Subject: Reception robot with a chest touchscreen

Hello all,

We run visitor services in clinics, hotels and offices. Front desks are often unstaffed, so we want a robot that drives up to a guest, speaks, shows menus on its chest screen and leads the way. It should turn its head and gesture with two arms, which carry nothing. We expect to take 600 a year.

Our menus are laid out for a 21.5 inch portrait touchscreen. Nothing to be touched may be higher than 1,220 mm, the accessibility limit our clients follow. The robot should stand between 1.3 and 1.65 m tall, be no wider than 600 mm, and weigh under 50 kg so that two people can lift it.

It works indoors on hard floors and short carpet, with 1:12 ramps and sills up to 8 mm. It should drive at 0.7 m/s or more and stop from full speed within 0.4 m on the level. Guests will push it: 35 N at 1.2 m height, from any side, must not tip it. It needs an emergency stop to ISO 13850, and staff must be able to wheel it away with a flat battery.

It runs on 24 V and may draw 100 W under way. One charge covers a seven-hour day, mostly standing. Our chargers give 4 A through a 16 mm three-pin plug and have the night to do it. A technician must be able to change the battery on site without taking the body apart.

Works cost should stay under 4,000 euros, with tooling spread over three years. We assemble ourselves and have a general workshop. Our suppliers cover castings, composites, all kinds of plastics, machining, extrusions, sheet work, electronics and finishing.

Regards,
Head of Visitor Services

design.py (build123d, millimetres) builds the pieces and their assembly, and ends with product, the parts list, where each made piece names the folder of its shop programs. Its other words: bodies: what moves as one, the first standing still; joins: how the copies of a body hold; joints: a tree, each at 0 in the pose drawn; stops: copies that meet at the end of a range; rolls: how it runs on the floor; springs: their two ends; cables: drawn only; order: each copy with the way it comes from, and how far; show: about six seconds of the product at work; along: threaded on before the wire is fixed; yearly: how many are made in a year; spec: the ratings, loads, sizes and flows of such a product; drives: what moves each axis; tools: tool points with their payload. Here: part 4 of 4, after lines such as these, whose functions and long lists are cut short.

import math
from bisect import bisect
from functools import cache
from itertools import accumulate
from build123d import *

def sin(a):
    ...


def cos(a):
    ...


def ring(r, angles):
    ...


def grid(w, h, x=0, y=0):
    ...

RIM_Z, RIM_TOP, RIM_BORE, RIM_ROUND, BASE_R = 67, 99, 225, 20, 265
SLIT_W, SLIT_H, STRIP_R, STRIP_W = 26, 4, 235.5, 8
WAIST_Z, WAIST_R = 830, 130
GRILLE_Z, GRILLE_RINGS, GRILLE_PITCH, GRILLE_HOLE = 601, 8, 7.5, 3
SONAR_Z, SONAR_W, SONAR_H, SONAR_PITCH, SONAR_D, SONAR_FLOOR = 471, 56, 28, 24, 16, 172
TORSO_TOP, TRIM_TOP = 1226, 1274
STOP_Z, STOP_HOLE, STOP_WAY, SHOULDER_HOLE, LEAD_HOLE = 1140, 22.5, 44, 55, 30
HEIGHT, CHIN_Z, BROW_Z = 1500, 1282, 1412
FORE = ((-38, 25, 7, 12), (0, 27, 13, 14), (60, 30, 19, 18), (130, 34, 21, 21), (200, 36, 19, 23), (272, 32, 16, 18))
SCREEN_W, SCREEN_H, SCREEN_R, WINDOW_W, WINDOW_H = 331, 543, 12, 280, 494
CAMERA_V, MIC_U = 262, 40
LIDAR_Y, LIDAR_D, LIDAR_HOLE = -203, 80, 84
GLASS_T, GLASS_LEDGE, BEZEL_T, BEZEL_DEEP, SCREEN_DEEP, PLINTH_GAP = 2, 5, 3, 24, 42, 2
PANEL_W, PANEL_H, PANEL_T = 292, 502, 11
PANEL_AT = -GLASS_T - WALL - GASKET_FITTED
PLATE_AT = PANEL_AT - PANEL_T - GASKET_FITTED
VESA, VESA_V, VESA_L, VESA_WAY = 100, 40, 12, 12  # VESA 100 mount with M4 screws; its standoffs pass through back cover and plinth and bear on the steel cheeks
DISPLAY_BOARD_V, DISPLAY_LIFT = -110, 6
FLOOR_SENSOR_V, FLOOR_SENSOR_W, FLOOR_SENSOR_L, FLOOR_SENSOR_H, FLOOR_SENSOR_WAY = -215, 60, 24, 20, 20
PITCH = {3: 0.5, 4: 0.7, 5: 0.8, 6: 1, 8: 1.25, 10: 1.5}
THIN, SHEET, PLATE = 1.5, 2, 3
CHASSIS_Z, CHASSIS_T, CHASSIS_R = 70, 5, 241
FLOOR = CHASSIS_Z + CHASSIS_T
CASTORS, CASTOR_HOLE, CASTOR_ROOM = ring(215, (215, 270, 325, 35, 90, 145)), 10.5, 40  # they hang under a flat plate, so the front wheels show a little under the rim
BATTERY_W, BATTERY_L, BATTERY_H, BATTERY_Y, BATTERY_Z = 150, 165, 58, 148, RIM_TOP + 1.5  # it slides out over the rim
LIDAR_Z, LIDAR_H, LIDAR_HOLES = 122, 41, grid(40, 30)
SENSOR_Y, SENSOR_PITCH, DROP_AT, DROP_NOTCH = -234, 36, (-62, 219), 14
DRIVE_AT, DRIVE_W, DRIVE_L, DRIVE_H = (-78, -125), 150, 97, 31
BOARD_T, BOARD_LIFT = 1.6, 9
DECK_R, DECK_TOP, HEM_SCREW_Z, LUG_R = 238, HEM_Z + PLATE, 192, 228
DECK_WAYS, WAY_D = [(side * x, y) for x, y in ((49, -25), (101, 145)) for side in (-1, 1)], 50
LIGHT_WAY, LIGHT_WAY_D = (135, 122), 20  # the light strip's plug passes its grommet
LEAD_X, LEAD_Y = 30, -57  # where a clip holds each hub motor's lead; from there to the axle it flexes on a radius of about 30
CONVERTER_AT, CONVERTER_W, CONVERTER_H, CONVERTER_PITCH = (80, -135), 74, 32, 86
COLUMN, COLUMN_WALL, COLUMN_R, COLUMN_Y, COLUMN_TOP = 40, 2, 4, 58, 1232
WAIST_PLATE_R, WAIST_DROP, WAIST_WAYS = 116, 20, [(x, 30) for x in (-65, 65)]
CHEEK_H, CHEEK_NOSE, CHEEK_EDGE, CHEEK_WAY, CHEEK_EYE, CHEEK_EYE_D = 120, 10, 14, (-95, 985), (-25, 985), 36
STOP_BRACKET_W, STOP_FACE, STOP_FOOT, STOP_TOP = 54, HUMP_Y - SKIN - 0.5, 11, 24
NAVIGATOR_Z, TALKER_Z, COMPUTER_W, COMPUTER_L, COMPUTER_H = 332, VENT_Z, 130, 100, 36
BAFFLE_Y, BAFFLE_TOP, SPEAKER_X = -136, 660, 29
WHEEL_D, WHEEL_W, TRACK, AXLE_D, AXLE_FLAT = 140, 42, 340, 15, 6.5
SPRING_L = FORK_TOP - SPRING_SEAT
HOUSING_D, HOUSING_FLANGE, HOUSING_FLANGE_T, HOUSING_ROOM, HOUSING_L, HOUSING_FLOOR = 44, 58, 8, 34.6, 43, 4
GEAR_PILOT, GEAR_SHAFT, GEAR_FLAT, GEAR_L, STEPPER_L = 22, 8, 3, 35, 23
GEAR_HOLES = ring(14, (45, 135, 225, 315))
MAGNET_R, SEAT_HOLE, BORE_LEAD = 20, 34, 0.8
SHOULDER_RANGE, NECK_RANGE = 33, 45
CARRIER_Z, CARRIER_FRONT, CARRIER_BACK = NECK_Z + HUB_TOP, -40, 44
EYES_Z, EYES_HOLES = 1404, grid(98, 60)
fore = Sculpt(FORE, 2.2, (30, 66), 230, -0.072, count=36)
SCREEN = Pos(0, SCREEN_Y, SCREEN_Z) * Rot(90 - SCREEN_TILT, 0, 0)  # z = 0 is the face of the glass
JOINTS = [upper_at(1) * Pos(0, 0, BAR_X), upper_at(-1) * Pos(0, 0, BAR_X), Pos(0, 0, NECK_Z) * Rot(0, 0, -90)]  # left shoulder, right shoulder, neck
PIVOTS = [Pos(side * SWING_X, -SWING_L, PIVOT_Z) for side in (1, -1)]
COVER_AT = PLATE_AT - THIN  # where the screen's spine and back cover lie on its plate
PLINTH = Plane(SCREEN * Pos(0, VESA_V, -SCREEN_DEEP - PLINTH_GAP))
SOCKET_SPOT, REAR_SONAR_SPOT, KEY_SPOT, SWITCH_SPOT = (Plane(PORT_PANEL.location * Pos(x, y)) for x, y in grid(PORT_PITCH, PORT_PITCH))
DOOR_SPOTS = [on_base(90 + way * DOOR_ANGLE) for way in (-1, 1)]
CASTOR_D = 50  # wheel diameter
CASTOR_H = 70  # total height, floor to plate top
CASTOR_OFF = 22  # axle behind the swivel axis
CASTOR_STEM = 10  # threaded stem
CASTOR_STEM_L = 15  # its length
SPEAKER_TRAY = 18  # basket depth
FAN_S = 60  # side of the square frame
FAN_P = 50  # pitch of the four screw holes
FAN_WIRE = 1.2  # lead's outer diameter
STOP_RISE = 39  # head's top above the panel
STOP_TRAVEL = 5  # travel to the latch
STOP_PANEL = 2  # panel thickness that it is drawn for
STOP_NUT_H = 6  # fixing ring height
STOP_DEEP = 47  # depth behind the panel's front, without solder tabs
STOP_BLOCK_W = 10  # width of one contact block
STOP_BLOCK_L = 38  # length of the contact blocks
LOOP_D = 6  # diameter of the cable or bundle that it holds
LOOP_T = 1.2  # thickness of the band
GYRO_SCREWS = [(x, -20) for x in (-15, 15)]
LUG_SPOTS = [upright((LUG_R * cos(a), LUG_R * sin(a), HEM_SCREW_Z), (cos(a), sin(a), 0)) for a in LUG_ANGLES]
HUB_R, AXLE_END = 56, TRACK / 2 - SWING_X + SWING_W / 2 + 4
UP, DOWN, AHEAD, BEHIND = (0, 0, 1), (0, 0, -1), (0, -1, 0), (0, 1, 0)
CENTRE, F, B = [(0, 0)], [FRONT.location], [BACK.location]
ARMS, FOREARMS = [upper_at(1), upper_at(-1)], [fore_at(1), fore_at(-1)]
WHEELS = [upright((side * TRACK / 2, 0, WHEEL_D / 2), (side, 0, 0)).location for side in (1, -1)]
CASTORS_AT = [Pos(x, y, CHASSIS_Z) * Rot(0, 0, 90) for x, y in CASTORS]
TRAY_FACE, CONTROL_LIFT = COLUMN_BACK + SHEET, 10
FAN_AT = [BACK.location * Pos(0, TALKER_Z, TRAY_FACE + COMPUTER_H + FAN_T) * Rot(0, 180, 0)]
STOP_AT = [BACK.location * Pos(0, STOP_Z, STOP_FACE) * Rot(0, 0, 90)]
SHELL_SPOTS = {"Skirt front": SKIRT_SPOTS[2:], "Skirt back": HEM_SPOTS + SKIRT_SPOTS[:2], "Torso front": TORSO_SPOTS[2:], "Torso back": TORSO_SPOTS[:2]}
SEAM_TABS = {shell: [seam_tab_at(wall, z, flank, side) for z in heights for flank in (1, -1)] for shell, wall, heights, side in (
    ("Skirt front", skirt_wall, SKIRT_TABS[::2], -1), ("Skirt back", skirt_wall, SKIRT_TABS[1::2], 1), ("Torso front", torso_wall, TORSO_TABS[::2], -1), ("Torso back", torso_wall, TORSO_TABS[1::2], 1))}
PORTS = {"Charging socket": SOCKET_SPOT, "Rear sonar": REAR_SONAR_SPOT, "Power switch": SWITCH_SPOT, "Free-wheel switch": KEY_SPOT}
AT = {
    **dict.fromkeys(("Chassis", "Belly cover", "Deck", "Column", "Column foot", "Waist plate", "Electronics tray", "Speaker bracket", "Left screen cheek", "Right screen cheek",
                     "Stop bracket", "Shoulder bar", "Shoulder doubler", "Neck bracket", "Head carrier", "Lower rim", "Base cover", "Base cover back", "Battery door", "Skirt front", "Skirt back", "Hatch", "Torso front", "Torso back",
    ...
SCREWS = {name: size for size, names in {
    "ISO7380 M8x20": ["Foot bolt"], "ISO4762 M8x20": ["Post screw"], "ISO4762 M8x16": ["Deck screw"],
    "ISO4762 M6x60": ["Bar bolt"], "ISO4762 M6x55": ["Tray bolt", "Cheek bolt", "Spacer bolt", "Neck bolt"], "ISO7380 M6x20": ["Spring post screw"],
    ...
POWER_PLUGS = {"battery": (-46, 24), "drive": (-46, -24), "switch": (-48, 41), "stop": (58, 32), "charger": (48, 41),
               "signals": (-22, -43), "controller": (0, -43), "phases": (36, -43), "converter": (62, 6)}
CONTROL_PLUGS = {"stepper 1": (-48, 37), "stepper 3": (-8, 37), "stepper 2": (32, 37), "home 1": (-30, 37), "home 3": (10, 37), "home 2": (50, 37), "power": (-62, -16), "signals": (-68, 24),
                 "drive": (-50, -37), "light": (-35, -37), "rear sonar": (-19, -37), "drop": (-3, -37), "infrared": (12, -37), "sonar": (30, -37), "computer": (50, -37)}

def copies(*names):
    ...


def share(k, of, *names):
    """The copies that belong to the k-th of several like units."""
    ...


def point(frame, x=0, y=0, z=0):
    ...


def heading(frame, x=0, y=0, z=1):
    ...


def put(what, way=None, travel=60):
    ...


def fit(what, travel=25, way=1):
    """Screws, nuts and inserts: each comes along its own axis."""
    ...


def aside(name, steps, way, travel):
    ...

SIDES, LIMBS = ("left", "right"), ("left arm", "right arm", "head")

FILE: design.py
AXES, RANGES = ("left shoulder", "right shoulder", "neck"), (SHOULDER_RANGE, SHOULDER_RANGE, NECK_RANGE)
HUBS = copies("Joint flange")
OUT, IN = heading(SCREEN), heading(SCREEN, z=-1)
DROOP, BUMP = -4.4, 2.6  # a wheel follows a hollow of 10 and a bump of 6; a sill of 10 takes 5.5 of the droop, the foot of a 1:12 ramp 8.9
CASTOR_NUMBERS = range(1, len(CASTORS) + 1)


def wheel_unit(k):
    own, inward = lambda *names: share(k, 2, *names), (2 * k - 1, 0, 0)
    arm = (put(own("Swing arm")) + fit(own("Pivot bush"), 15) + put(own("Hub stator", "Hub rotor", "Tyre"), UP, 120) + put(own("Axle cap"), UP) + fit(own("Axle screw"))
           + put(own("Pivot fork"), UP) + put(own("Pivot pin"), inward, 70) + put(own("Pivot clip"), UP, 60) + put(own("Buffer")[1], UP) + put(own("Spring"), UP))
    post = put(own("Spring post")) + put(own("Buffer")[0], DOWN, 70)
    return aside(f"{SIDES[k]} wheel unit", arm, DOWN, 150) + fit(own("Fork screw")) + aside(f"{SIDES[k]} droop stop", post, UP, 100) + fit(own("Spring post screw"))


def of_shell(shell, name, places):
    """The copies of a piece that belong to one formed shell."""
    return [copy for copy, owner in zip(copies(name), (owner for owner in places for _ in places[owner])) if owner == shell]


def tabbed(shell):
    return put(shell) + fit(of_shell(shell, "Seam tab", SEAM_TABS), 25, -1)


def screw_on(shell):
    return fit(of_shell(shell, "Shell washer", SHELL_SPOTS)) + fit(f"{shell} screw")


def joint_module(k):
    own, out, back = lambda *names: share(k, 3, *names), heading(JOINTS[k]), heading(JOINTS[k], z=-1)
    first, second = zip(own("Bearing inner ring"), own("Bearing outer ring"))
    spindle = put(own("Joint shaft")) + put(list(first), back) + put(own("Inner spacer"), back) + put(own("Outer spacer"), back) + put(list(second), back) + put(own("Circlip"), back)
    module = (put(own("Joint housing")) + fit(own("Housing dowel")) + put(own("Stepper", "Stepper shaft"), back) + fit(own("Stepper screw"), 55)
              + aside(f"{AXES[k]} spindle", spindle, out, 60) + fit(own("Set screw")))
    flange = put(HUBS[k]) + put(own("Home magnet"), back, 20)
    return ([{"group": f"{AXES[k]} module", "steps": module}, {"put": [f"@{AXES[k]} module"], "path": [[12 * v for v in back], [0, -120, 0]]}]
            + fit(own("Housing screw")) + put(own("Home switch"), out) + aside(f"{AXES[k]} flange", flange, out, 40) + fit(own("Flange screw"), 50))


def arm_steps(k):
    own, out, inward = lambda *names: share(k, 2, *names), heading(ARMS[k]), heading(ARMS[k], z=-1)
    bench = (put(own("Upper arm inner")) + put(own("Shoulder disc"), out) + put(own("Elbow nut plate"), out) + put(own("Forearm outer"), inward) + put(own("Elbow disc"), inward)
             + fit(own("Elbow screw")) + put(own("Forearm inner"), inward) + fit(own("Forearm screw"), 50))
    return (aside(LIMBS[k], bench, out, 100) + fit(own("Shoulder screw"), 50) + put(own("Upper arm outer"), out)
            + fit(own("Upper arm screw"), 60))


weldment = (put("Column") + put("Column foot", DOWN) + put("Waist plate", UP, 450) + fit("Waist clinch nut", 10) + fit("Crush sleeve", 50) + fit("Dowel sleeve", 50)
            + fit("Antenna") + fit("Antenna nut"))
ports = [step for name in PORTS for step in fit(name, 50) + fit(f"{name} nut", 40, -1)]
webs = [step for k in range(2) for step in aside(f"web {k + 1}", put(f"Cheek web-{k + 1}") + fit(share(k, 2, "Web clinch nut"), 10), (-1, 0, 0), 60)]
screen_bracket = put("Left screen cheek") + webs + fit(share(0, 2, "Web screw")) + put("Right screen cheek", (-1, 0, 0)) + fit(share(1, 2, "Web screw")) + fit("Cheek grommet")
stop_unit = put("Stop bracket") + put(copies("Stop button body", "Stop button head"), BEHIND) + put("Stop button nut", AHEAD) + put("Stop button contacts", AHEAD)  # its leads are screwed on at the bench
door_lugs = [step for k, spot in enumerate(DOOR_SPOTS, 1) for step in aside(f"door ledge {k}", put(f"Door lug-{k}") + fit([f"Door insert-{k}"]), heading(spot.location, z=-1), 40)]
upper_frame = (put("Deck") + fit("Deck clinch nut", 10) + fit("Board pillar", 20, -1) + put("Base cover", DOWN, 100) + aside("base shell", put("Base cover back") + door_lugs, DOWN, 100)
               + fit("Base cover screw") + aside("welded column", weldment, UP, 60) + fit("Foot bolt", 30) + fit("Foot nut"))
shoulders = put("Shoulder bar") + put("Shoulder doubler", AHEAD, 100) + joint_module(0) + joint_module(1) + arm_steps(0) + arm_steps(1)  # on the bench, where a straight driver reaches the arms' screws
screen_plate = put("Screen plate") + fit("Spine stud", 20, -1) + fit("Display standoff", 20, -1) + put("Panel gasket-2", OUT) + put("Display driver", IN) + fit("Display driver screw")
screen_spine = put("Screen spine") + fit("VESA standoff", 30, -1)  # it goes on over the driver's plugged leads
screen_cover = put("Screen back") + fit("Floor sensor insert") + put("Floor sensor", IN) + fit("Floor sensor screw", 40)
screen_unit = (put("Screen bezel") + put("Touch glass", OUT) + put("Panel gasket-1", IN) + put("Display panel", IN) + put(copies("Camera", "Microphone"), IN)
               + aside("screen chassis", screen_plate, IN, 60) + aside("spine", screen_spine, IN, 60) + fit("Spine nut") + aside("screen cover", screen_cover, IN, 60) + fit("Screen screw"))
order = [
    *put("Chassis"), *put("Lower rim", DOWN, 120), *fit("Rim screw"), *put("Light strip", DOWN, 80),
    *(step for k in CASTOR_NUMBERS for step in put([f"Castor {part}-{k}" for part in ("plate", "fork", "wheel")], DOWN)), *fit("Castor nut"),
    *put("Post", UP, 100), *fit("Post screw"),  # before the swing arms, which lie under two of these screws
    *wheel_unit(0), *wheel_unit(1), *fit("Cable clip"), *fit("Cable clip screw"), *fit("Chassis grommet"),
    *put("Infrared sensor", UP), *fit("Infrared sensor screw", 40), *put("Drop sensor", UP), *fit("Drop sensor screw", 40),
    *aside("lidar unit", put("Lidar bracket") + fit("Lidar clinch nut") + put("Lidar", UP) + fit("Lidar screw", 60), UP, 60), *fit("Lidar bracket screw"),
    *put("Belly cover", DOWN, 80), *fit("Belly screw"),
    *put("Battery tray", UP), *fit(copies("Battery tray screw")[:4]), *put("Battery strap", UP, 100), *fit(copies("Battery tray screw")[4:], 100), *fit("Battery pad"),
    *aside("upper frame", upper_frame, UP, 120), *fit("Deck screw"), *fit("Deck grommet"), *fit("Waist grommet"),
    *put("Wheel drive", UP), *fit("Wheel drive screw", 45), {"put": copies("Power board"), "path": [[0, 0, 15], [250, 0, 0]]}, *fit("Power board screw"),
    *put("Converter", UP), *fit("Converter screw", 45), *put("Inertial sensor", UP), *fit("Inertial sensor screw"),
    *aside("tray", put("Electronics tray") + fit("Tray clinch nut") + fit("Tray standoff", 20, -1), BEHIND, 120), *fit("Tray washer"), *fit("Tray bolt", 70),
    *aside("speakers", put("Speaker bracket") + fit("Speaker clinch nut") + [step for k in range(2) for step in put(share(k, 2, "Speaker frame", "Speaker magnet", "Speaker cone", "Speaker terminals"), AHEAD)]
           + fit("Speaker screw"), AHEAD, 100), *fit("Tray nut"),
    *put(copies("Navigation computer", "Interaction computer"), BEHIND), *fit("Computer screw", 50),
    *put(copies("Fan frame", "Fan rotor", "Fan leads"), BEHIND), *fit("Fan screw"), *put("Controller board", BEHIND), *fit("Controller screw"), *ports,
    *aside("screen bracket", screen_bracket, AHEAD, 100), *fit("Cheek bolt", 70), *fit("Cheek nut"),
    *aside("shoulders", shoulders, AHEAD, 250), *fit(share(0, 2, "Bracket washer")), *fit("Bar bolt", 70), *fit(share(0, 2, "Bracket nut")),
    *aside("neck angle", put("Neck bracket") + fit("Trim clinch nut"), AHEAD, 100), *fit("Neck bolt", 70), *fit(share(1, 2, "Bracket washer")), *fit(share(1, 2, "Bracket nut")),
    *aside("stop unit", stop_unit, BEHIND, 100), *put("Back spacer", BEHIND), *fit("Spacer bolt", 70),
    *joint_module(2),
    *aside("front skirt", tabbed("Skirt front") + [step for k, spot in enumerate(LUG_SPOTS) for step in put(f"Skirt lug-{k + 1}", heading(spot.location, z=-1), 40)]
           + put("Sensor bezel", BEHIND) + put("Ultrasonic sensor", BEHIND), AHEAD, 300),
    *fit("Lug screw"), *screw_on("Skirt front"),
    *aside("front torso", tabbed("Torso front"), AHEAD, 250), *screw_on("Torso front"),
    *aside("screen", screen_unit, OUT, 100), *fit("VESA screw"),
    *aside("back skirt", tabbed("Skirt back") + fit("Hatch insert"), BEHIND, 300), *screw_on("Skirt back"), *put("Hatch", BEHIND, 100), *fit("Hatch screw"),
    *aside("back torso", tabbed("Torso back"), BEHIND, 200), *screw_on("Torso back"), *fit("Hump washer"), *fit("Hump screw"),
    *put("Shoulder trim", UP, 100), *fit("Trim screw", 50), *put("Neck cover", UP),
    *aside("head frame", put("Head carrier") + fit("Carrier clinch nut") + put("Face display", AHEAD) + fit("Face display screw"), UP, 40), *fit("Carrier screw"),
    *aside("face", put("Head front") + put("Face window", AHEAD), AHEAD, 120), *fit("Head front screw", 50), *put("Head back", BEHIND, 120), *fit("Head back screw", 60),
    *put("Battery", BEHIND, 220), *put("Battery door", BEHIND), *fit("Door screw"),
]


def cable(d, colour, start, leaves, *way, on=("frame", "frame")):
    """From start, which it leaves that way, through points to its end and the way it arrives. on: the bodies of its two ends."""
    *points, arrives = start, *way
    legs = [(Vector(b) - Vector(a)).normalized() for a, b in zip(points, points[1:])]
    ways = [Vector(leaves), *((a + b).normalized() for a, b in zip(legs, legs[1:])), Vector(arrives)]
    bodies = [on[0]] * (len(points) - len(on) + 1) + list(on[1:])
    return {"d": d, "finish": f"{colour} rubber", "through": [[body, list(at), [round(v, 3) for v in to]] for body, at, to in zip(bodies, points, ways)]}


def power(plug, z=0):
    return point(AT["Power board"][0], *POWER_PLUGS[plug], BOARD_T + z)


def control(plug, z=0, dx=0, dy=0):
    x, y = CONTROL_PLUGS[plug]
    return point(AT["Controller board"][0], x + dx, y + dy, BOARD_T + z)


def port(z, side, k):
    """The k-th socket on one flank of a computer."""
    return [side * COMPUTER_W / 2, TRAY_FACE + 20, z - 35 + 14 * k]


def riser(side, k):
    """The k-th cable of the bundle that climbs through the waist plate on one side."""
    (x, y), = ring(14, [45 * k])
    return [(side * (WAIST_WAYS[1][0] + x), WAIST_WAYS[1][1] + y, z) for z in (WAIST_Z - 70, WAIST_Z, WAIST_Z + 70)]


def drive_port(x, z=0):
    return [DRIVE_AT[0] + x, DRIVE_AT[1] + DRIVE_L / 2, DECK_TOP + 19 + z]


def stop_way(side):
    return [*riser(side, 5), (side * 68, 40, 975), (side * 52, 70, 1040), (side * 48, 95, STOP_Z - 25), (side * STOP_BLOCK_L / 2, STOP_FACE - STOP_DEEP + 8, STOP_Z - side * STOP_BLOCK_W / 2), (-side, 0, 0)]


def screen_way(side, u, v=0):
    """From a riser through the cheek's grommet and the plinth, into the screen's spine."""
    y, z = CHEEK_WAY
    return [(side * 60, y + 48, z + v - 36), (side * (COLUMN / 2 + 6), y - 2, z + v - 5), *(point(PLINTH.location, u, v, w) for w in (-32, 0))]


def port_lead(name, deep, x=0):
    """The rear end of a part in the port panel, and the way that its lead leaves."""
    return point(PORTS[name].location, x, 0, -deep), heading(PORTS[name].location, z=-1)


LEFT, RIGHT = (1, 0, 0), (-1, 0, 0)
CONVERTER_BACK = CONVERTER_AT[1] + CONVERTER_W / 2
DRIVER_EDGE, DRIVER_AT = DISPLAY_BOARD_V + 22, PLATE_AT - DISPLAY_LIFT - 5
SCREEN_UP, SCREEN_DOWN = heading(SCREEN, 0, 1, 0), heading(SCREEN, 0, -1, 0)

# Rails:
#   24 V battery, 20 Ah, 20 A fuse on the power board: 8 hours of a reception day's mean 60 W (50 standing, 100 under way).
#     The charging socket feeds it 4 A through a 7.5 A fuse and a diode: 5 to 6 hours, or 10 if the robot stays on. The charger's plug grounds its third pin, which locks the drives out.
#   24 V switched, 7.5 A fuse: from the power switch to the converter. 24 V logic, behind a further 2 A fuse: controller, stop loop, and the light strip behind a 0.5 A fuse of its own.
#   24 V steppers, 5 A fuse: from the latch relay to the three stepper drivers (1 A each).
#   24 V drives, 8 A rated, 20 A for a second: precharged through 4.7 ohm by a timed switch, then from the wheel relay to the wheel drive (2 x 4 A, 2 x 10 A at peak torque).
#     The stop button's first contact drops the latch relay and disables the stepper drivers at once; only a reset on the screen sets the latch again.
#     Its second contact makes the wheel drive brake, in 0.55 s and 0.22 m. A capacitor holds the wheel relay for about a second after the latch, whatever dropped it.
#     Then two brake relays short the hub motors' phases, as they do whenever the power is off: on a 1:12 ramp the robot creeps at under 0.1 m/s.
#     The short runs through the free-wheel switch. Its key opens it, with a flat battery too, so that staff can wheel the robot; the key comes out only when it is shut again.
#   12 V, 10 A: from the converter to both computers and the screen; the interaction computer feeds the fan.
#   5 V, 1 A: from the controller to home switches, both sonars, infrared and drop sensor. Lidar, floor sensor and inertial sensor hang on the navigation computer's USB;
#     the face display on the interaction computer's, and so do camera, microphone and touch glass, through the display driver's hub.
# Hub motors with their encoders: wheel drive, commanded over RS-485; it brakes when the bus falls silent. Steppers: driver modules on the controller.
# Speakers: the interaction computer's amplifier. No axis has a holding brake.
cables = [
    cable(5, "red", (-20, BATTERY_Y + BATTERY_L / 2, 129), BEHIND, (-26, 244, 129), (-42, 249, 129), (-72, 235, 129), (-89, 208, 131), (-103, 172, 140), (-108, 156, 168), (-102, 160, 200), (-76, 177, 218),
          (-51, 186, 204), power("battery"), DOWN),
    cable(6, "red", power("drive"), UP, (-54, 132, 208), (-80, 90, 210), (-116, -10, 190), drive_port(-52), AHEAD),  # wheel drive
    *(cable(6, "black", drive_port(x), BEHIND, *way, *((s * x, y, z) for x, y, z in ((54, -32, 165), (52, -44, 143), (48, -66, 134), (44, -89, 127), (41, -98.5, 118), (37, -102, 105), (33, -98.5, 92), (31, -89, 82.5))),
            *((s * LEAD_X, LEAD_Y + y, FLOOR + LOOP_T + LOOP_D / 2) for y in (-19, -5, 4, 12)), (s * 32, -28, 77.5), (s * 41, -12, 74.5), (s * 59, -2, 71), (s * (TRACK / 2 - AXLE_END), 0, WHEEL_D / 2), (s, 0, 0),
            on=("frame", f"{side} swing arm"))
      for s, side, x, way in ((1, "left", 54, [(-8, -44, 192), (30, -28, 190)]), (-1, "right", 28, [(-51, -56, 188), (-52, -39, 182)]))),  # hub motors: phases, Hall sensors and encoder
    cable(4, "red", *port_lead("Power switch", 32), (-28, 166, 244), (-44, 180, 228), power("switch", 22), power("switch"), DOWN),  # power switch
    cable(4, "red", *port_lead("Charging socket", 16), (22, 186, 224), (42, 184, 220), power("charger", 20), power("charger"), DOWN),  # charging socket
    cable(4, "yellow", power("stop"), UP, (58, 180, 216), (62, 122, 228), (70, 70, 232), (70, 40, 280), (68, 34, 560), (66, 34, 665), *stop_way(1)),  # stop button, first contact: the relay's coil
    cable(3, "yellow", drive_port(-36), BEHIND, (-104, -40, 215), (-88, -10, 330), (-68, 34, 560), (-66, 34, 665), *stop_way(-1)),  # second contact: the wheel drive's stop input
    cable(4, "red", power("converter"), UP, (68, 156, 210), (80, 76, 202), (80, -16, 188), (60, -66, 187), (56, CONVERTER_BACK, 188), AHEAD),  # converter
    cable(5, "red", power("controller"), UP, (14, 130, 240), (84, 132, 330), (94, 128, 470), control("power", 34, -20, -8), control("power"), AHEAD),  # controller: both 24 V rails, relay enable
    cable(3, "yellow", power("signals"), UP, (-6, 138, 250), (76, 139, 335), (102, 118, 470), (100, 108, 545), control("signals", 24, -14, -6), control("signals"), AHEAD),  # stop loop, reset, drive rail and charger signals
    cable(6, "black", *port_lead("Free-wheel switch", 36, 4), (14, 150, 240), (30, 100, 222), (34, 40, 214), (8, -30, 214), (-14, -54, 200), drive_port(60, 8), AHEAD),  # hub motors' phases: U and W of each pass the free-wheel switch
    cable(6, "black", *port_lead("Free-wheel switch", 36, -4), (26, 148, 240), power("phases", 26), power("phases"), DOWN),  # and on to the brake relays
    cable(4, "red", (80, CONVERTER_BACK, 188), BEHIND, (112, 20, 215), (116, 90, 265), (95, 100, 295), port(NAVIGATOR_Z, 1, 0), RIGHT),  # 12 V, navigation computer
    cable(4, "red", (95, CONVERTER_BACK, 188), BEHIND, (122, 10, 225), (120, 85, 370), (95, 100, 408), port(TALKER_Z, 1, 0), RIGHT),  # 12 V, interaction computer
    cable(4, "red", (68, CONVERTER_BACK, 188), BEHIND, (72, -40, 240), (78, 5, 560), *riser(1, 6), *screen_way(1, 6), point(SCREEN, 6, VESA_V - 16, DRIVER_AT + 2),
          point(SCREEN, 6, DRIVER_EDGE, DRIVER_AT), SCREEN_DOWN),  # 12 V, screen
    cable(4, "black", port(TALKER_Z, -1, 5), RIGHT, (-100, 100, 515), (-96, 96, 670), *riser(-1, 6), *screen_way(-1, -6), point(SCREEN, -6, VESA_V - 16, DRIVER_AT + 2),
          point(SCREEN, -6, DRIVER_EDGE, DRIVER_AT), SCREEN_DOWN),  # video and USB, screen
    cable(1, "grey", point(SCREEN, 0, DISPLAY_BOARD_V - 22, DRIVER_AT), SCREEN_DOWN, point(SCREEN, 0, DISPLAY_BOARD_V - 50, DRIVER_AT), point(SCREEN, 0, DISPLAY_BOARD_V - 65, PANEL_AT - PANEL_T), OUT),  # panel
    cable(0.3, "orange", point(SCREEN, 0, 3 - WINDOW_H / 2, -GLASS_T - 0.2), SCREEN_DOWN, *(point(SCREEN, 0, v - PANEL_H / 2, z) for v, z in ((3.5, -3.6), (0, -3.8), (-3, -7), (-3, -17), (2, -20.5), (30, -26))),
          point(SCREEN, 20, DISPLAY_BOARD_V - 22, DRIVER_AT), SCREEN_UP),  # the touch glass's flat tail
    cable(3, "black", port(NAVIGATOR_Z, 1, 5), LEFT, (104, 100, 385), (108, 60, 520), (84, 42, 680), *riser(1, 1), *screen_way(1, 6, 7),
          *(point(SCREEN, u, v, DRIVER_AT) for u, v in ((20, VESA_V + 2), (44, VESA_V - 30), (50, DRIVER_EDGE + 10), (50, DISPLAY_BOARD_V - 32), (6, FLOOR_SENSOR_V + 40))),
          point(SCREEN, 0, FLOOR_SENSOR_V + 13, 13 - SCREEN_DEEP), point(SCREEN, 0, FLOOR_SENSOR_V, -SCREEN_DEEP), IN),  # floor sensor
    *(cable(1, "black", point(SCREEN, 24 + u / 4, DRIVER_EDGE, DRIVER_AT), SCREEN_UP, point(SCREEN, 24 + u / 4, 150, DRIVER_AT), point(SCREEN, u, 215, -25), point(SCREEN, u, 240, COVER_AT), point(SCREEN, u, PANEL_H / 2, PLATE_AT),
            point(SCREEN, u, CAMERA_V - 1, -BEZEL_T - 4), OUT) for u in (0, MIC_U)),  # flat leads of camera and microphone
    *(cable(3, "black", control(f"stepper {k + 1}"), BEHIND, control(f"stepper {k + 1}", 28, 0, 26), (s * 50, 102, 690), *riser(s, 4), (s * 46, 5, 1060),
            point(JOINTS[k], 21, 0, -HOUSING_L - GEAR_L - 20), heading(JOINTS[k], -1, 0, 0)) for k, s in enumerate((1, -1))),  # shoulder steppers
    cable(3, "black", control("stepper 3"), BEHIND, control("stepper 3", 26, 0, 26), (36, 98, 690), *riser(1, 3), (48, -20, 1040), (12, -46, 1120), (0, -44, 1160), (0, -21, 1176), BEHIND),  # neck stepper
    *(cable(2, "grey", control(f"home {k + 1}"), BEHIND, control(f"home {k + 1}", 20, 0, 22), (s * 60, 95, 690), *riser(s, 0), (s * 85, -30, 1090), (s * 95, -32, 1165), (s * 122, 2, 1192),
            point(JOINTS[k], -44, 0, PLATE), point(JOINTS[k], -MAGNET_R - 10, 0, PLATE + 1.3), heading(JOINTS[k], 1, 0, 0)) for k, s in enumerate((1, -1))),  # shoulder home switches
    cable(2, "grey", control("home 3"), BEHIND, control("home 3", 20, 0, 22), (-36, 98, 690), *riser(-1, 3), (-48, -20, 1040), (-16, -54, 1150), (-3, -41, 1255), (-3, -39, 1270),
          *((x, y, TRIM_TOP + 2) for x, y in ring(29, (255, 225, 195, 165, 135))), point(JOINTS[2], -MAGNET_R - 6, -2.5, PLATE + 1.3), LEFT),  # neck home switch; it lies inside the trim's opening
    cable(3, "black", port(TALKER_Z, 1, 5), LEFT, (92, 96, 515), (92, 94, 670), *riser(1, 7), (60, -25, 1040), (18, -56, 1160), (2, -41, 1255), (2, -39, 1278), (18, -31, 1293), (36, -10, 1302), (39, 4, 1322),
          (22, 0, 1380), (0, CARRIER_FRONT, EYES_Z), AHEAD, on=("frame", "head", "head", "head")),  # face display, with slack for the neck's turn
    *(cable(2, "black", port(TALKER_Z, s, 3), (s, 0, 0), (s * 105, 92, 460), (s * 108, 50, 480), (s * 45, -95, 540), (s * (SPEAKER_X + 3), BAFFLE_Y + SPEAKER_TRAY + 1.2, GRILLE_Z - 23), UP) for s in (1, -1)),  # speakers
    *(cable(1.5, "black", port(TALKER_Z, s, 4), (s, 0, 0), (s * 88, 112, 500), (s * 84, 104, 670), (s * 102, 30, 745), point(antenna, z=-35), point(antenna, z=-8), UP) for s, antenna in zip((1, -1), AT["Antenna"])),  # antennas
    cable(2, "red", point(FAN_AT[0], 0, -FAN_S / 2 - 12, FAN_WIRE / 2), DOWN, (18, 118, 384), (35, 104, TALKER_Z - COMPUTER_L / 2), UP),  # fan
    cable(3, "blue", port(NAVIGATOR_Z, -1, 5), RIGHT, (-88, 100, 388), port(TALKER_Z, -1, 0), LEFT),  # network between the computers
    cable(3, "grey", port(NAVIGATOR_Z, -1, 4), RIGHT, (-98, 118, 390), (-82, 121, 470), control("computer", 22, 6, -6), control("computer"), AHEAD),  # USB, navigation computer to controller
    cable(3, "grey", port(NAVIGATOR_Z, -1, 0), RIGHT, (-100, 98, 280), (-108, 60, 238), (-60, 10, 225), (-10, -16, 206), (0, GYRO_SCREWS[0][1], DECK_TOP + 10), DOWN),  # inertial sensor
    cable(3, "black", port(NAVIGATOR_Z, -1, 1), RIGHT, (-108, 96, 295), (-112, 40, 255), (-60, -14, 195), (-54, -18, 155), (-36, -60, 110), (-12, -150, 96), (-3, -186, 96), (0, -199, 105),
          (0, LIDAR_Y, LIDAR_Z), UP),  # lidar
    cable(3, "grey", control("sonar"), BEHIND, control("sonar", 24, 22, 0), (-105, 112, 496), (-116, 50, 495), (-30, -105, SONAR_Z), (0, 14 + BOARD_T - SONAR_FLOOR, SONAR_Z), AHEAD),  # ultrasonic pair
    cable(2, "grey", control("infrared"), BEHIND, control("infrared", 38, 25, -10), (-112, 108, 470), (-118, 45, 330), (-44, -20, 195), (-39, -24, 155), (-26, -80, 114), (-20, -160, 94), (-12, -200, 93),
          (0, SENSOR_Y + 5, 93), AHEAD),  # infrared sensor
    cable(3, "grey", control("drive"), BEHIND, control("drive", 28, -22, -8), (116, 104, 470), (114, 45, 330), (40, -10, 250), (-66, -42, 208), drive_port(-4), AHEAD),  # RS-485, wheel drive
    cable(2, "blue", control("light"), BEHIND, control("light", 40, -20, -20), (74, 148, 330), (100, 150, 200), (108, 148, 150), (132, 124, 108), (*LIGHT_WAY, 76), (134, 130, 63), (128, 160, 64),
          (*ring(STRIP_R, [55])[0], RIM_Z - 1.2), (cos(55), sin(55), 0)),  # light strip
    cable(2, "grey", control("rear sonar"), BEHIND, control("rear sonar", 44, -26, -22), (52, 150, 400), (2, 150, 270), (-8, 172, 226), point(REAR_SONAR_SPOT.location, z=-24), heading(REAR_SONAR_SPOT.location)),  # rear sonar
    cable(2, "grey", control("drop"), BEHIND, control("drop", 44, 36, -18), (-76, 146, 400), (-94, 140, 200), (-94, 138, 150), (-108, 136, 110), (-112, 180, 86), (-100, 212, 84), (DROP_AT[0] - SLIT_W / 2, DROP_AT[1], 84), LEFT),  # drop sensor
]

STEEL, ALLOY, BENT_ALLOY, TURNED = "mild steel S235", "aluminium 6061-T6", "aluminium 5052-H32", "free-cutting steel 11SMnPb30"
WHITE = "#f4f4f2 paint"  # on the back torso, the hump round the stop button is then masked off and painted yellow

MADE = {
    (STEEL, "black paint"): ["Chassis", "Column", "Column foot", "Waist plate", "Shoulder bar", "Shoulder doubler"],
    (STEEL, WHITE): ["Deck"],
    (STEEL, "zinc steel"): ["Axle cap", "Cheek web", "Battery tray", "Battery strap", "Lidar bracket", "Left screen cheek", "Right screen cheek", "Neck bracket",
                            "Shoulder disc", "Elbow disc", "Elbow nut plate"],
    (TURNED, "zinc steel"): ["Post", "Spring post", "Pivot pin"],
    (TURNED, "blackened steel"): ["Joint shaft", "Crush sleeve", "Dowel sleeve"],
    (ALLOY, "aluminium"): ["Pivot fork", "Swing arm", "Back spacer", "Joint housing", "Inner spacer", "Outer spacer", "Joint flange"],
    (BENT_ALLOY, "aluminium"): ["Belly cover", "Seam tab", "Electronics tray", "Speaker bracket", "Head carrier", "Screen plate", "Screen spine"],
    (BENT_ALLOY, "yellow paint"): ["Stop bracket"],
    ("ABS", WHITE): ["Lower rim", "Base cover", "Base cover back", "Battery door", "Skirt front", "Skirt back", "Hatch", "Torso front", "Torso back", "Screen back", "Screen bezel", "Sensor bezel",
                     "Head front", "Head back", "Upper arm inner", "Upper arm outer", "Forearm inner", "Forearm outer"],
    ("ABS", "#d8d6d0 paint"): ["Neck cover"], ("ABS", "#96969a paint"): ["Shoulder trim"], ("ABS", "white plastic"): ["Skirt lug", "Door lug"],
    ("acrylic", "#0c0a0a plastic"): ["Face window"],
    ("spring steel", "blackened steel"): ["Spring"], ("rubber NR", "black rubber"): ["Buffer"], ("foam", "black foam"): ["Battery pad", "Panel gasket"], ("FR4", "green plastic"): ["Power board", "Controller board"],
}


def unit(name, finish, grams, material="plastic", **more):
    return {"bought": name, "finish": finish, "material": material, "grams": grams, **more}


def threads(points, d, z0, z1, male=False, pitch=None):
    return [{"male": male, "d": d, "pitch": pitch or PITCH[d], "from": [x, y, z0], "to": [x, y, z1]} for x, y in points]


HUB_MOTOR = "brushless hub motor 5.5 inch, 24 V 100 W, 4 N m, with tyre, Hall sensors and 1024-line encoder"
# 0.15 N m x 27 x 0.8 drives with 3.2 N m; an arm that is pushed holds 0.15 x 27 / 0.8 = 5 N m, the gearhead's peak, and then the motor slips unharmed
GEARED = "NEMA 17 stepper motor 42 x 23, 24 V 1 A, 0.15 N m, with planetary gearbox 27:1, 3 N m"
CASTOR = "swivel castor, stem or bolt hole 50 x 18, M10 x 15, 40 kg"
SPEAKER = "full-range loudspeaker 52 x 52 x 32, 4 ohm, 5 W"
FAN = "axial fan 60 x 60 x 15, 12 V, 28 m3/h"
STOP = "emergency stop button 22 mm, 40 mm head, twist release, 2 NC"
SWITCH, SOCKET = "latching metal push switch 19 mm, 24 V 10 A", "charging socket 16 mm, 3 pins, 7 A, front mounting"
REAR_SONAR = "ultrasonic ranging sensor 5 V, threaded barrel M18, 3 m"
KEY_SWITCH = "key switch 19 mm, 4 poles, 24 V 8 A, key trapped when open"
ANTENNA = "stub antenna 2.4 GHz, panel mounting M6 x 0.75, with lead"
CLINCHED = {"Lidar clinch nut": (4, "Lidar bracket"), "Deck clinch nut": (4, "Deck"), "Waist clinch nut": (4, "Waist plate"), "Web clinch nut": (4, "Cheek web"),
            "Trim clinch nut": (4, "Neck bracket"), "Tray clinch nut": (3, "Electronics tray"), "Speaker clinch nut": (3, "Speaker bracket"), "Carrier clinch nut": (3, "Head carrier")}
pieces = {
    **{name: {"folder": name.lower().replace(" ", "_"), "material": material, "finish": finish} for (material, finish), names in MADE.items() for name in names},
    **{name: {"bought": size} for name, size in {
        **SCREWS, "Castor nut": "ISO4032 M10", "Housing dowel": "ISO2338 3x8", "Floor sensor insert": "INSERT M3x3",
        "Foot nut": "ISO7040 M8", "Tray nut": "ISO7040 M6", "Cheek nut": "ISO7040 M6", "Bracket nut": "ISO7040 M6", "Pivot clip": "DIN6799 8",
        "Bearing inner ring": "BEARING 6805", "Bearing outer ring": "BEARING 6805", "Home magnet": "MAGNET 6x3",
        **{name: f"CLINCH M{d}" for name, (d, _) in CLINCHED.items()}, "Tray standoff": "STANDOFF M3x10", "Display standoff": "STANDOFF M3x6",
        "Spine stud": "STUD M4x10", "Spine nut": "ISO10511 M4", "Tray washer": "ISO7089 M6", "Bracket washer": "ISO7089 M6",
        "Board pillar": "STANDOFF M3x12", "VESA standoff": "STANDOFF M4x12", "Hatch insert": "INSERT M3x3", "Door insert": "INSERT M4x6"}.items()},
    "Hub stator": unit(HUB_MOTOR, "steel", 950, "steel"), "Hub rotor": unit(HUB_MOTOR, "black paint", 850, "aluminium"), "Tyre": unit(HUB_MOTOR, "black rubber", 250, "rubber"),
    "Stepper": unit(GEARED, "blackened steel", 340, "steel", threads=threads(GEAR_HOLES, 3, 0, -8)), "Stepper shaft": unit(GEARED, "steel", 30, "steel"),
    "Castor plate": unit(CASTOR, "zinc steel", 37, "zinc steel", threads=threads(CENTRE, CASTOR_STEM, 0, CASTOR_STEM_L, True)),
    "Castor fork": unit(CASTOR, "zinc steel", 57, "zinc steel"), "Castor wheel": unit(CASTOR, "grey rubber", 32, "rubber"),
    "Speaker frame": unit(SPEAKER, "zinc steel", 67, "zinc steel"), "Speaker magnet": unit(SPEAKER, "black ferrite", 37, "hard ferrite"),
    "Speaker cone": unit(SPEAKER, "black paper", 1.4, "paper", flexible=True), "Speaker terminals": unit(SPEAKER, "tin", 0.4, "tinned brass on fibre board"),
    "Fan frame": unit(FAN, "black plastic", 24.4, "pbt"), "Fan rotor": unit(FAN, "dark grey plastic", 16.8, "pbt"), "Fan leads": unit(FAN, "red plastic", 0.2, "copper wire in pvc"),
    "Stop button body": unit(STOP, "black plastic", 14, "pa6", threads=threads(CENTRE, 22, -13, -0.5, True, 1.5)), "Stop button head": unit(STOP, "red plastic", 14, "pa6"),
    "Stop button nut": unit(STOP, "grey plastic", 4, "pa6", threads=threads(CENTRE, 22, -STOP_PANEL - STOP_NUT_H, -STOP_PANEL, pitch=1.5)), "Stop button contacts": unit(STOP, "grey plastic", 28, "pa6"),
    "Power switch": unit(SWITCH, "stainless steel", 25, "stainless steel", threads=threads(CENTRE, 19, 0, -32, True, 1)),
    "Power switch nut": unit(SWITCH, "nickel", 3, "brass", threads=threads(CENTRE, 19, 0, 3, pitch=1)),
    "Free-wheel switch": unit(KEY_SWITCH, "nickel", 40, "zinc alloy", threads=threads(CENTRE, 19, 0, -36, True, 1)),
    "Free-wheel switch nut": unit(KEY_SWITCH, "nickel", 3, "brass", threads=threads(CENTRE, 19, 0, 3, pitch=1)),
    "Charging socket": unit(SOCKET, "nickel", 12, "zinc alloy", threads=threads(CENTRE, 16, 0, -16, True, 1)),
    "Charging socket nut": unit(SOCKET, "nickel", 2, "brass", threads=threads(CENTRE, 16, 0, 3, pitch=1)),
    "Battery": unit("lithium-ion battery pack 24 V 20 Ah with protection board and thermistor", "blue plastic", 3000),
    "Lidar": unit("2D lidar scanner 905 nm, 20 m, 5 V 2 W", "black plastic", 190, threads=threads(LIDAR_HOLES, 3, 0, 8)),
    "Wheel drive": unit("dual servo driver for hub wheels 24 V, 2 x 15 A peak, RS-485", "black paint", 420, "aluminium"),
    "Converter": unit("DC-DC converter 24 V to 12 V 10 A, fused", "aluminium", 280, "aluminium"),
    "Navigation computer": unit("fanless box computer 12 V 10 W", "dark grey paint", 520, "aluminium"),
    "Interaction computer": unit("Android box computer with radio and 2 x 5 W amplifier, 12 V 10 W", "black paint", 380, "aluminium", threads=threads(grid(FAN_P, FAN_P), 4, COMPUTER_H, COMPUTER_H - 8)),
    "Infrared sensor": unit("infrared distance sensor 5 V", "black plastic", 8), "Inertial sensor": unit("six-axis inertial sensor module 5 V, USB", "black plastic", 12),
    "Ultrasonic sensor": unit("ultrasonic ranging module 5 V, two 16 mm transducers, 3 m", "black plastic", 9), "Home switch": unit("Hall sensor module 5 V, self-adhesive", "black plastic", 1),
    "Antenna": unit(ANTENNA, "black plastic", 7, threads=threads(CENTRE, 6, 0, -8, True, 0.75)), "Antenna nut": unit(ANTENNA, "nickel", 1.4, "brass", threads=threads(CENTRE, 6, 0, 3, pitch=0.75)),
    "Floor sensor": unit("time-of-flight depth sensor 5 V 1 W, 45 degree field, 2 m, USB", "black plastic", 30), "Drop sensor": unit("infrared drop sensor 5 V, 20 to 150 mm", "black plastic", 5),
    "Rear sonar": unit(REAR_SONAR, "black plastic", 14, threads=threads(CENTRE, 18, 0, -24, True, 1)), "Rear sonar nut": unit(REAR_SONAR, "black plastic", 1, threads=threads(CENTRE, 18, 0, 3, pitch=1)),
    "Touch glass": unit("capacitive touch glass 21.5 inch, ten points", "#4c4a58 plastic", 700, "glass"),
    "Display panel": unit("LCD panel 21.5 inch 1920 x 1080, 12 V 12 W", "#4c4a58 plastic", 1900), "Display driver": unit("display and touch driver module 12 V 2 W, with USB hub", "green plastic", 60),
    "Camera": unit("USB camera module 1 megapixel 5 V", "black plastic", 3), "Microphone": unit("USB microphone module 5 V with noise-reducing codec, in a rubber boot", "black rubber", 2, "rubber"),
    "Face display": unit("display module 4.3 inch 5 V 1 W", "black plastic", 75, threads=threads(EYES_HOLES, 3, 0, 6)),
    "Light strip": unit("blue LED strip 24 V 4 W, side-bending, self-adhesive", "#2a1cff plastic", 35),
    **{f"{name} grommet": unit(f"rubber cable grommet, groove {d} x {t}", "black rubber", grams, "rubber", flexible=True)
       for name, d, t, grams in (("Deck", WAY_D, PLATE, 5), ("Waist", WAY_D, SHEET, 4), ("Cheek", WAY_D, SHEET, 4), ("Chassis", LIGHT_WAY_D, CHASSIS_T, 1))},
    "Cable clip": unit("nylon P-clip 6 mm, 10 wide, M4, black", "black plastic", 0.65, "pa6", flexible=True),
    "Hump washer": unit("large or penny washer ISO7093 M6, 18 x 1.6, zinc steel", "zinc steel", 2.8, "zinc steel"),
    "Shell washer": unit("large or penny washer ISO7093 M4, 12 x 1, zinc steel", "zinc steel", 0.8, "zinc steel"),
    "Circlip": unit("shaft circlip DIN 471 25 x 1.2, groove 23.9 x 1.3", "blackened spring steel", 1.8, "spring steel"),
    "Pivot bush": unit("flanged plain bush 10 x 12 x 10, flange 18, plastic", "dark grey plastic", 0.7, "filled pa6 with solid lubricant"),
}


def joined(name, hosts, how):
    """Joins each copy of a piece to its host."""
    hosts = copies(hosts) if isinstance(hosts, str) else hosts
    return [[copy, host, how] for k, host in enumerate(hosts) for copy in share(k, len(hosts), name)]


def hinge(name, on, frame, moves=None, axis=(0, 0, 1), **more):
    return {"name": name, "type": "hinge", "on": on, "moves": moves or name, "at": point(frame), "axis": heading(frame, *axis), **more}


product = {
    "name": "Reception robot with chest touchscreen",
    "yearly": 600,
    "pieces": pieces,
    "bodies": {
        "frame": ["Chassis-1"],
        **{f"{side} swing arm": share(k, 2, "Swing arm", "Pivot bush", "Axle cap", "Axle screw", "Hub stator", "Spring post", "Spring post screw", "Buffer") for k, side in enumerate(SIDES)},
        **{f"{side} wheel": share(k, 2, "Hub rotor", "Tyre") for k, side in enumerate(SIDES)},
        **{f"castor swivel {k}": [f"Castor fork-{k}"] for k in CASTOR_NUMBERS},
        **{f"castor wheel {k}": [f"Castor wheel-{k}"] for k in CASTOR_NUMBERS},
        **{limb: [HUBS[k], *share(k, 3, "Stepper shaft", "Joint shaft", "Bearing inner ring", "Inner spacer", "Circlip", "Set screw", "Home magnet", "Flange screw"),
                  *(copies("Head carrier", "Carrier screw", "Carrier clinch nut", "Face display", "Face display screw", "Head front", "Face window", "Head front screw", "Head back", "Head back screw") if limb == "head"
                    else share(k, 2, "Upper arm inner", "Upper arm outer", "Forearm inner", "Forearm outer", "Shoulder disc", "Elbow disc", "Elbow nut plate",
                               "Shoulder screw", "Elbow screw", "Upper arm screw", "Forearm screw"))]
           for k, limb in enumerate(LIMBS)},
        "fan": ["Fan rotor-1"], "stop button": ["Stop button head-1"],
    },
    "joins": [
        *joined("Column foot", "Column", "weld"), *joined("Waist plate", "Column", "weld"), *joined("Shoulder doubler", "Shoulder bar", "weld"),  # MIG fillets
        *joined("Pivot bush", "Swing arm", "press"),  # sold oversize for an H7 seat, drawn as fitted
        *joined("Crush sleeve", "Column", "press"), *joined("Dowel sleeve", "Column", "press"),  # after coating
        *joined("Housing dowel", "Joint housing", "press"), *joined("Home magnet", HUBS, "glue"),
        *joined("Pivot clip", "Pivot pin", "snap"), *joined("Circlip", "Joint shaft", "snap"),
        *joined("Deck grommet", "Deck", "snap"), *joined("Waist grommet", "Waist plate", "snap"), *joined("Chassis grommet", "Chassis", "snap"),
        *joined("Cheek grommet", copies("Left screen cheek", "Right screen cheek"), "snap"),
        *joined("Bearing inner ring", "Joint shaft", "press"),
        *(join for name, (_, host) in CLINCHED.items() for join in joined(name, host, "press")),  # clinch parts: the sheet flows into an undercut, drawn at the hole's size
        *joined("Board pillar", "Deck", "press"), *joined("Tray standoff", "Electronics tray", "press"), *joined("VESA standoff", "Screen spine", "press"),
        *joined("Display standoff", "Screen plate", "press"), *joined("Spine stud", "Screen plate", "press"),
        *joined("Hatch insert", "Skirt back", "press"), *joined("Floor sensor insert", "Screen back", "press"), *joined("Door insert", "Door lug", "press"),  # knurled and set hot, drawn at the hole's size
        *joined("Door lug", "Base cover back", "glue"),
        *joined("Skirt lug", "Skirt front", "glue"), *joined("Sensor bezel", "Skirt front", "glue"), *joined("Ultrasonic sensor", "Sensor bezel", "glue"),
        *([tab, f"{shell}-1", "glue"] for shell in SEAM_TABS for tab in of_shell(shell, "Seam tab", SEAM_TABS)),  # acrylic adhesive; tabs and lugs are bonded in the shell's drilling jig
        *joined("Touch glass", "Screen bezel", "glue"),  # double-sided tape on the ledge
        *joined("Camera", "Screen bezel", "glue"), *joined("Microphone", "Screen bezel", "glue"),
        *joined("Face window", "Head front", "glue"), *joined("Neck cover", "Shoulder trim", "glue"), *joined("Light strip", "Lower rim", "glue"),
        *joined("Panel gasket", copies("Screen bezel", "Screen plate"), "glue"), *joined("Battery pad", ["Battery tray-1"] * 3 + copies("Battery strap"), "glue"),
        *joined("Buffer", ["Spring post-1", "Swing arm-1", "Spring post-2", "Swing arm-2"], "glue"),
        *joined("Home switch", ["Shoulder bar-1", "Shoulder bar-1", "Neck bracket-1"], "glue"),
    ],
    "joints": [
        *(hinge(f"{side} swing arm", "frame", pivot, axis=(1, 0, 0), range=[DROOP, BUMP]) for side, pivot in zip(SIDES, PIVOTS)),
        *(hinge(f"{side} wheel", f"{side} swing arm", Pos(wheel.position), axis=(1, 0, 0)) for side, wheel in zip(SIDES, WHEELS)),
        *(hinge(f"castor swivel {k}", "frame", at) for k, at in enumerate(CASTORS_AT, 1)),
        *(hinge(f"castor wheel {k}", f"castor swivel {k}", at * Pos(CASTOR_OFF, 0, CASTOR_D / 2 - CASTOR_H), axis=(0, 1, 0)) for k, at in enumerate(CASTORS_AT, 1)),
        *(hinge(name, "frame", joint, limb, (0, 0, way), range=[-swing, swing]) for name, joint, limb, way, swing in zip(AXES, JOINTS, LIMBS, (-1, 1, 1), RANGES)),
        hinge("fan", "frame", FAN_AT[0]),
        {**hinge("stop button", "frame", STOP_AT[0] * Pos(0, 0, STOP_RISE), axis=DOWN, range=[0, STOP_TRAVEL]), "type": "slide"},
    ],
    "stops": [
        *({"joint": f"{side} swing arm", "at": at, "between": [buffer, "Chassis-1"]} for k, side in enumerate(SIDES) for at, buffer in zip((DROOP, BUMP), share(k, 2, "Buffer"))),
        *({"joint": name, "at": way * RANGES[k], "between": [HUBS[k], "Neck bracket-1" if name == "neck" else "Shoulder bar-1"]} for k, name in enumerate(AXES) for way in (-1, 1)),
    ],
    "springs": [{"copy": f"Spring-{k + 1}", "from": [f"{side} swing arm", point(AT["Spring"][k])], "to": ["frame", point(AT["Spring"][k], z=SPRING_L)]} for k, side in enumerate(SIDES)],
    "drives": [
        *({"joint": f"{side} wheel", "by": share(k, 2, "Hub stator", "Hub rotor"), "rated": 4, "peak": 10, "speed": 655} for k, side in enumerate(SIDES)),  # 0.8 m/s
        *({"joint": name, "by": share(k, 3, "Stepper", "Stepper shaft"), "rated": 3, "peak": 3.2, "speed": speed} for k, (name, speed) in enumerate(zip(AXES, (45, 45, 60)))),
    ],
    "tools": [{"on": f"Forearm outer-{k}", "at": point(arm, FORE[-1][0], 0, fore.parting(FORE[-1][0])), "payload_kg": 0} for k, arm in enumerate(FOREARMS, 1)],  # the hands only point
    "rolls": {"along": list(AHEAD), "wheels": [*([f"{side} wheel", f"Tyre-{k}"] for k, side in enumerate(SIDES, 1)), *([f"castor wheel {k}", f"Castor wheel-{k}"] for k in CASTOR_NUMBERS)]},
    "cables": cables,
    "order": order,
    "show": [
        {"light": True, "seconds": 0.3},
        {"move": {"roll": 500}, "seconds": 1.5},
        {"move": {"neck": -35, "right shoulder": 30, "left shoulder": -15}, "seconds": 1},
        {"move": {"neck": 35, "right shoulder": -15, "left shoulder": 30}, "seconds": 1.4},
        {"move": {"neck": 0, "right shoulder": 0, "left shoulder": 0}, "seconds": 1},
        {"move": {"roll": 0}, "seconds": 2},
    ],
    "spec": {"grams": 40000, "size": [559, None, HEIGHT], "volts": 24, "watts": 100},
}
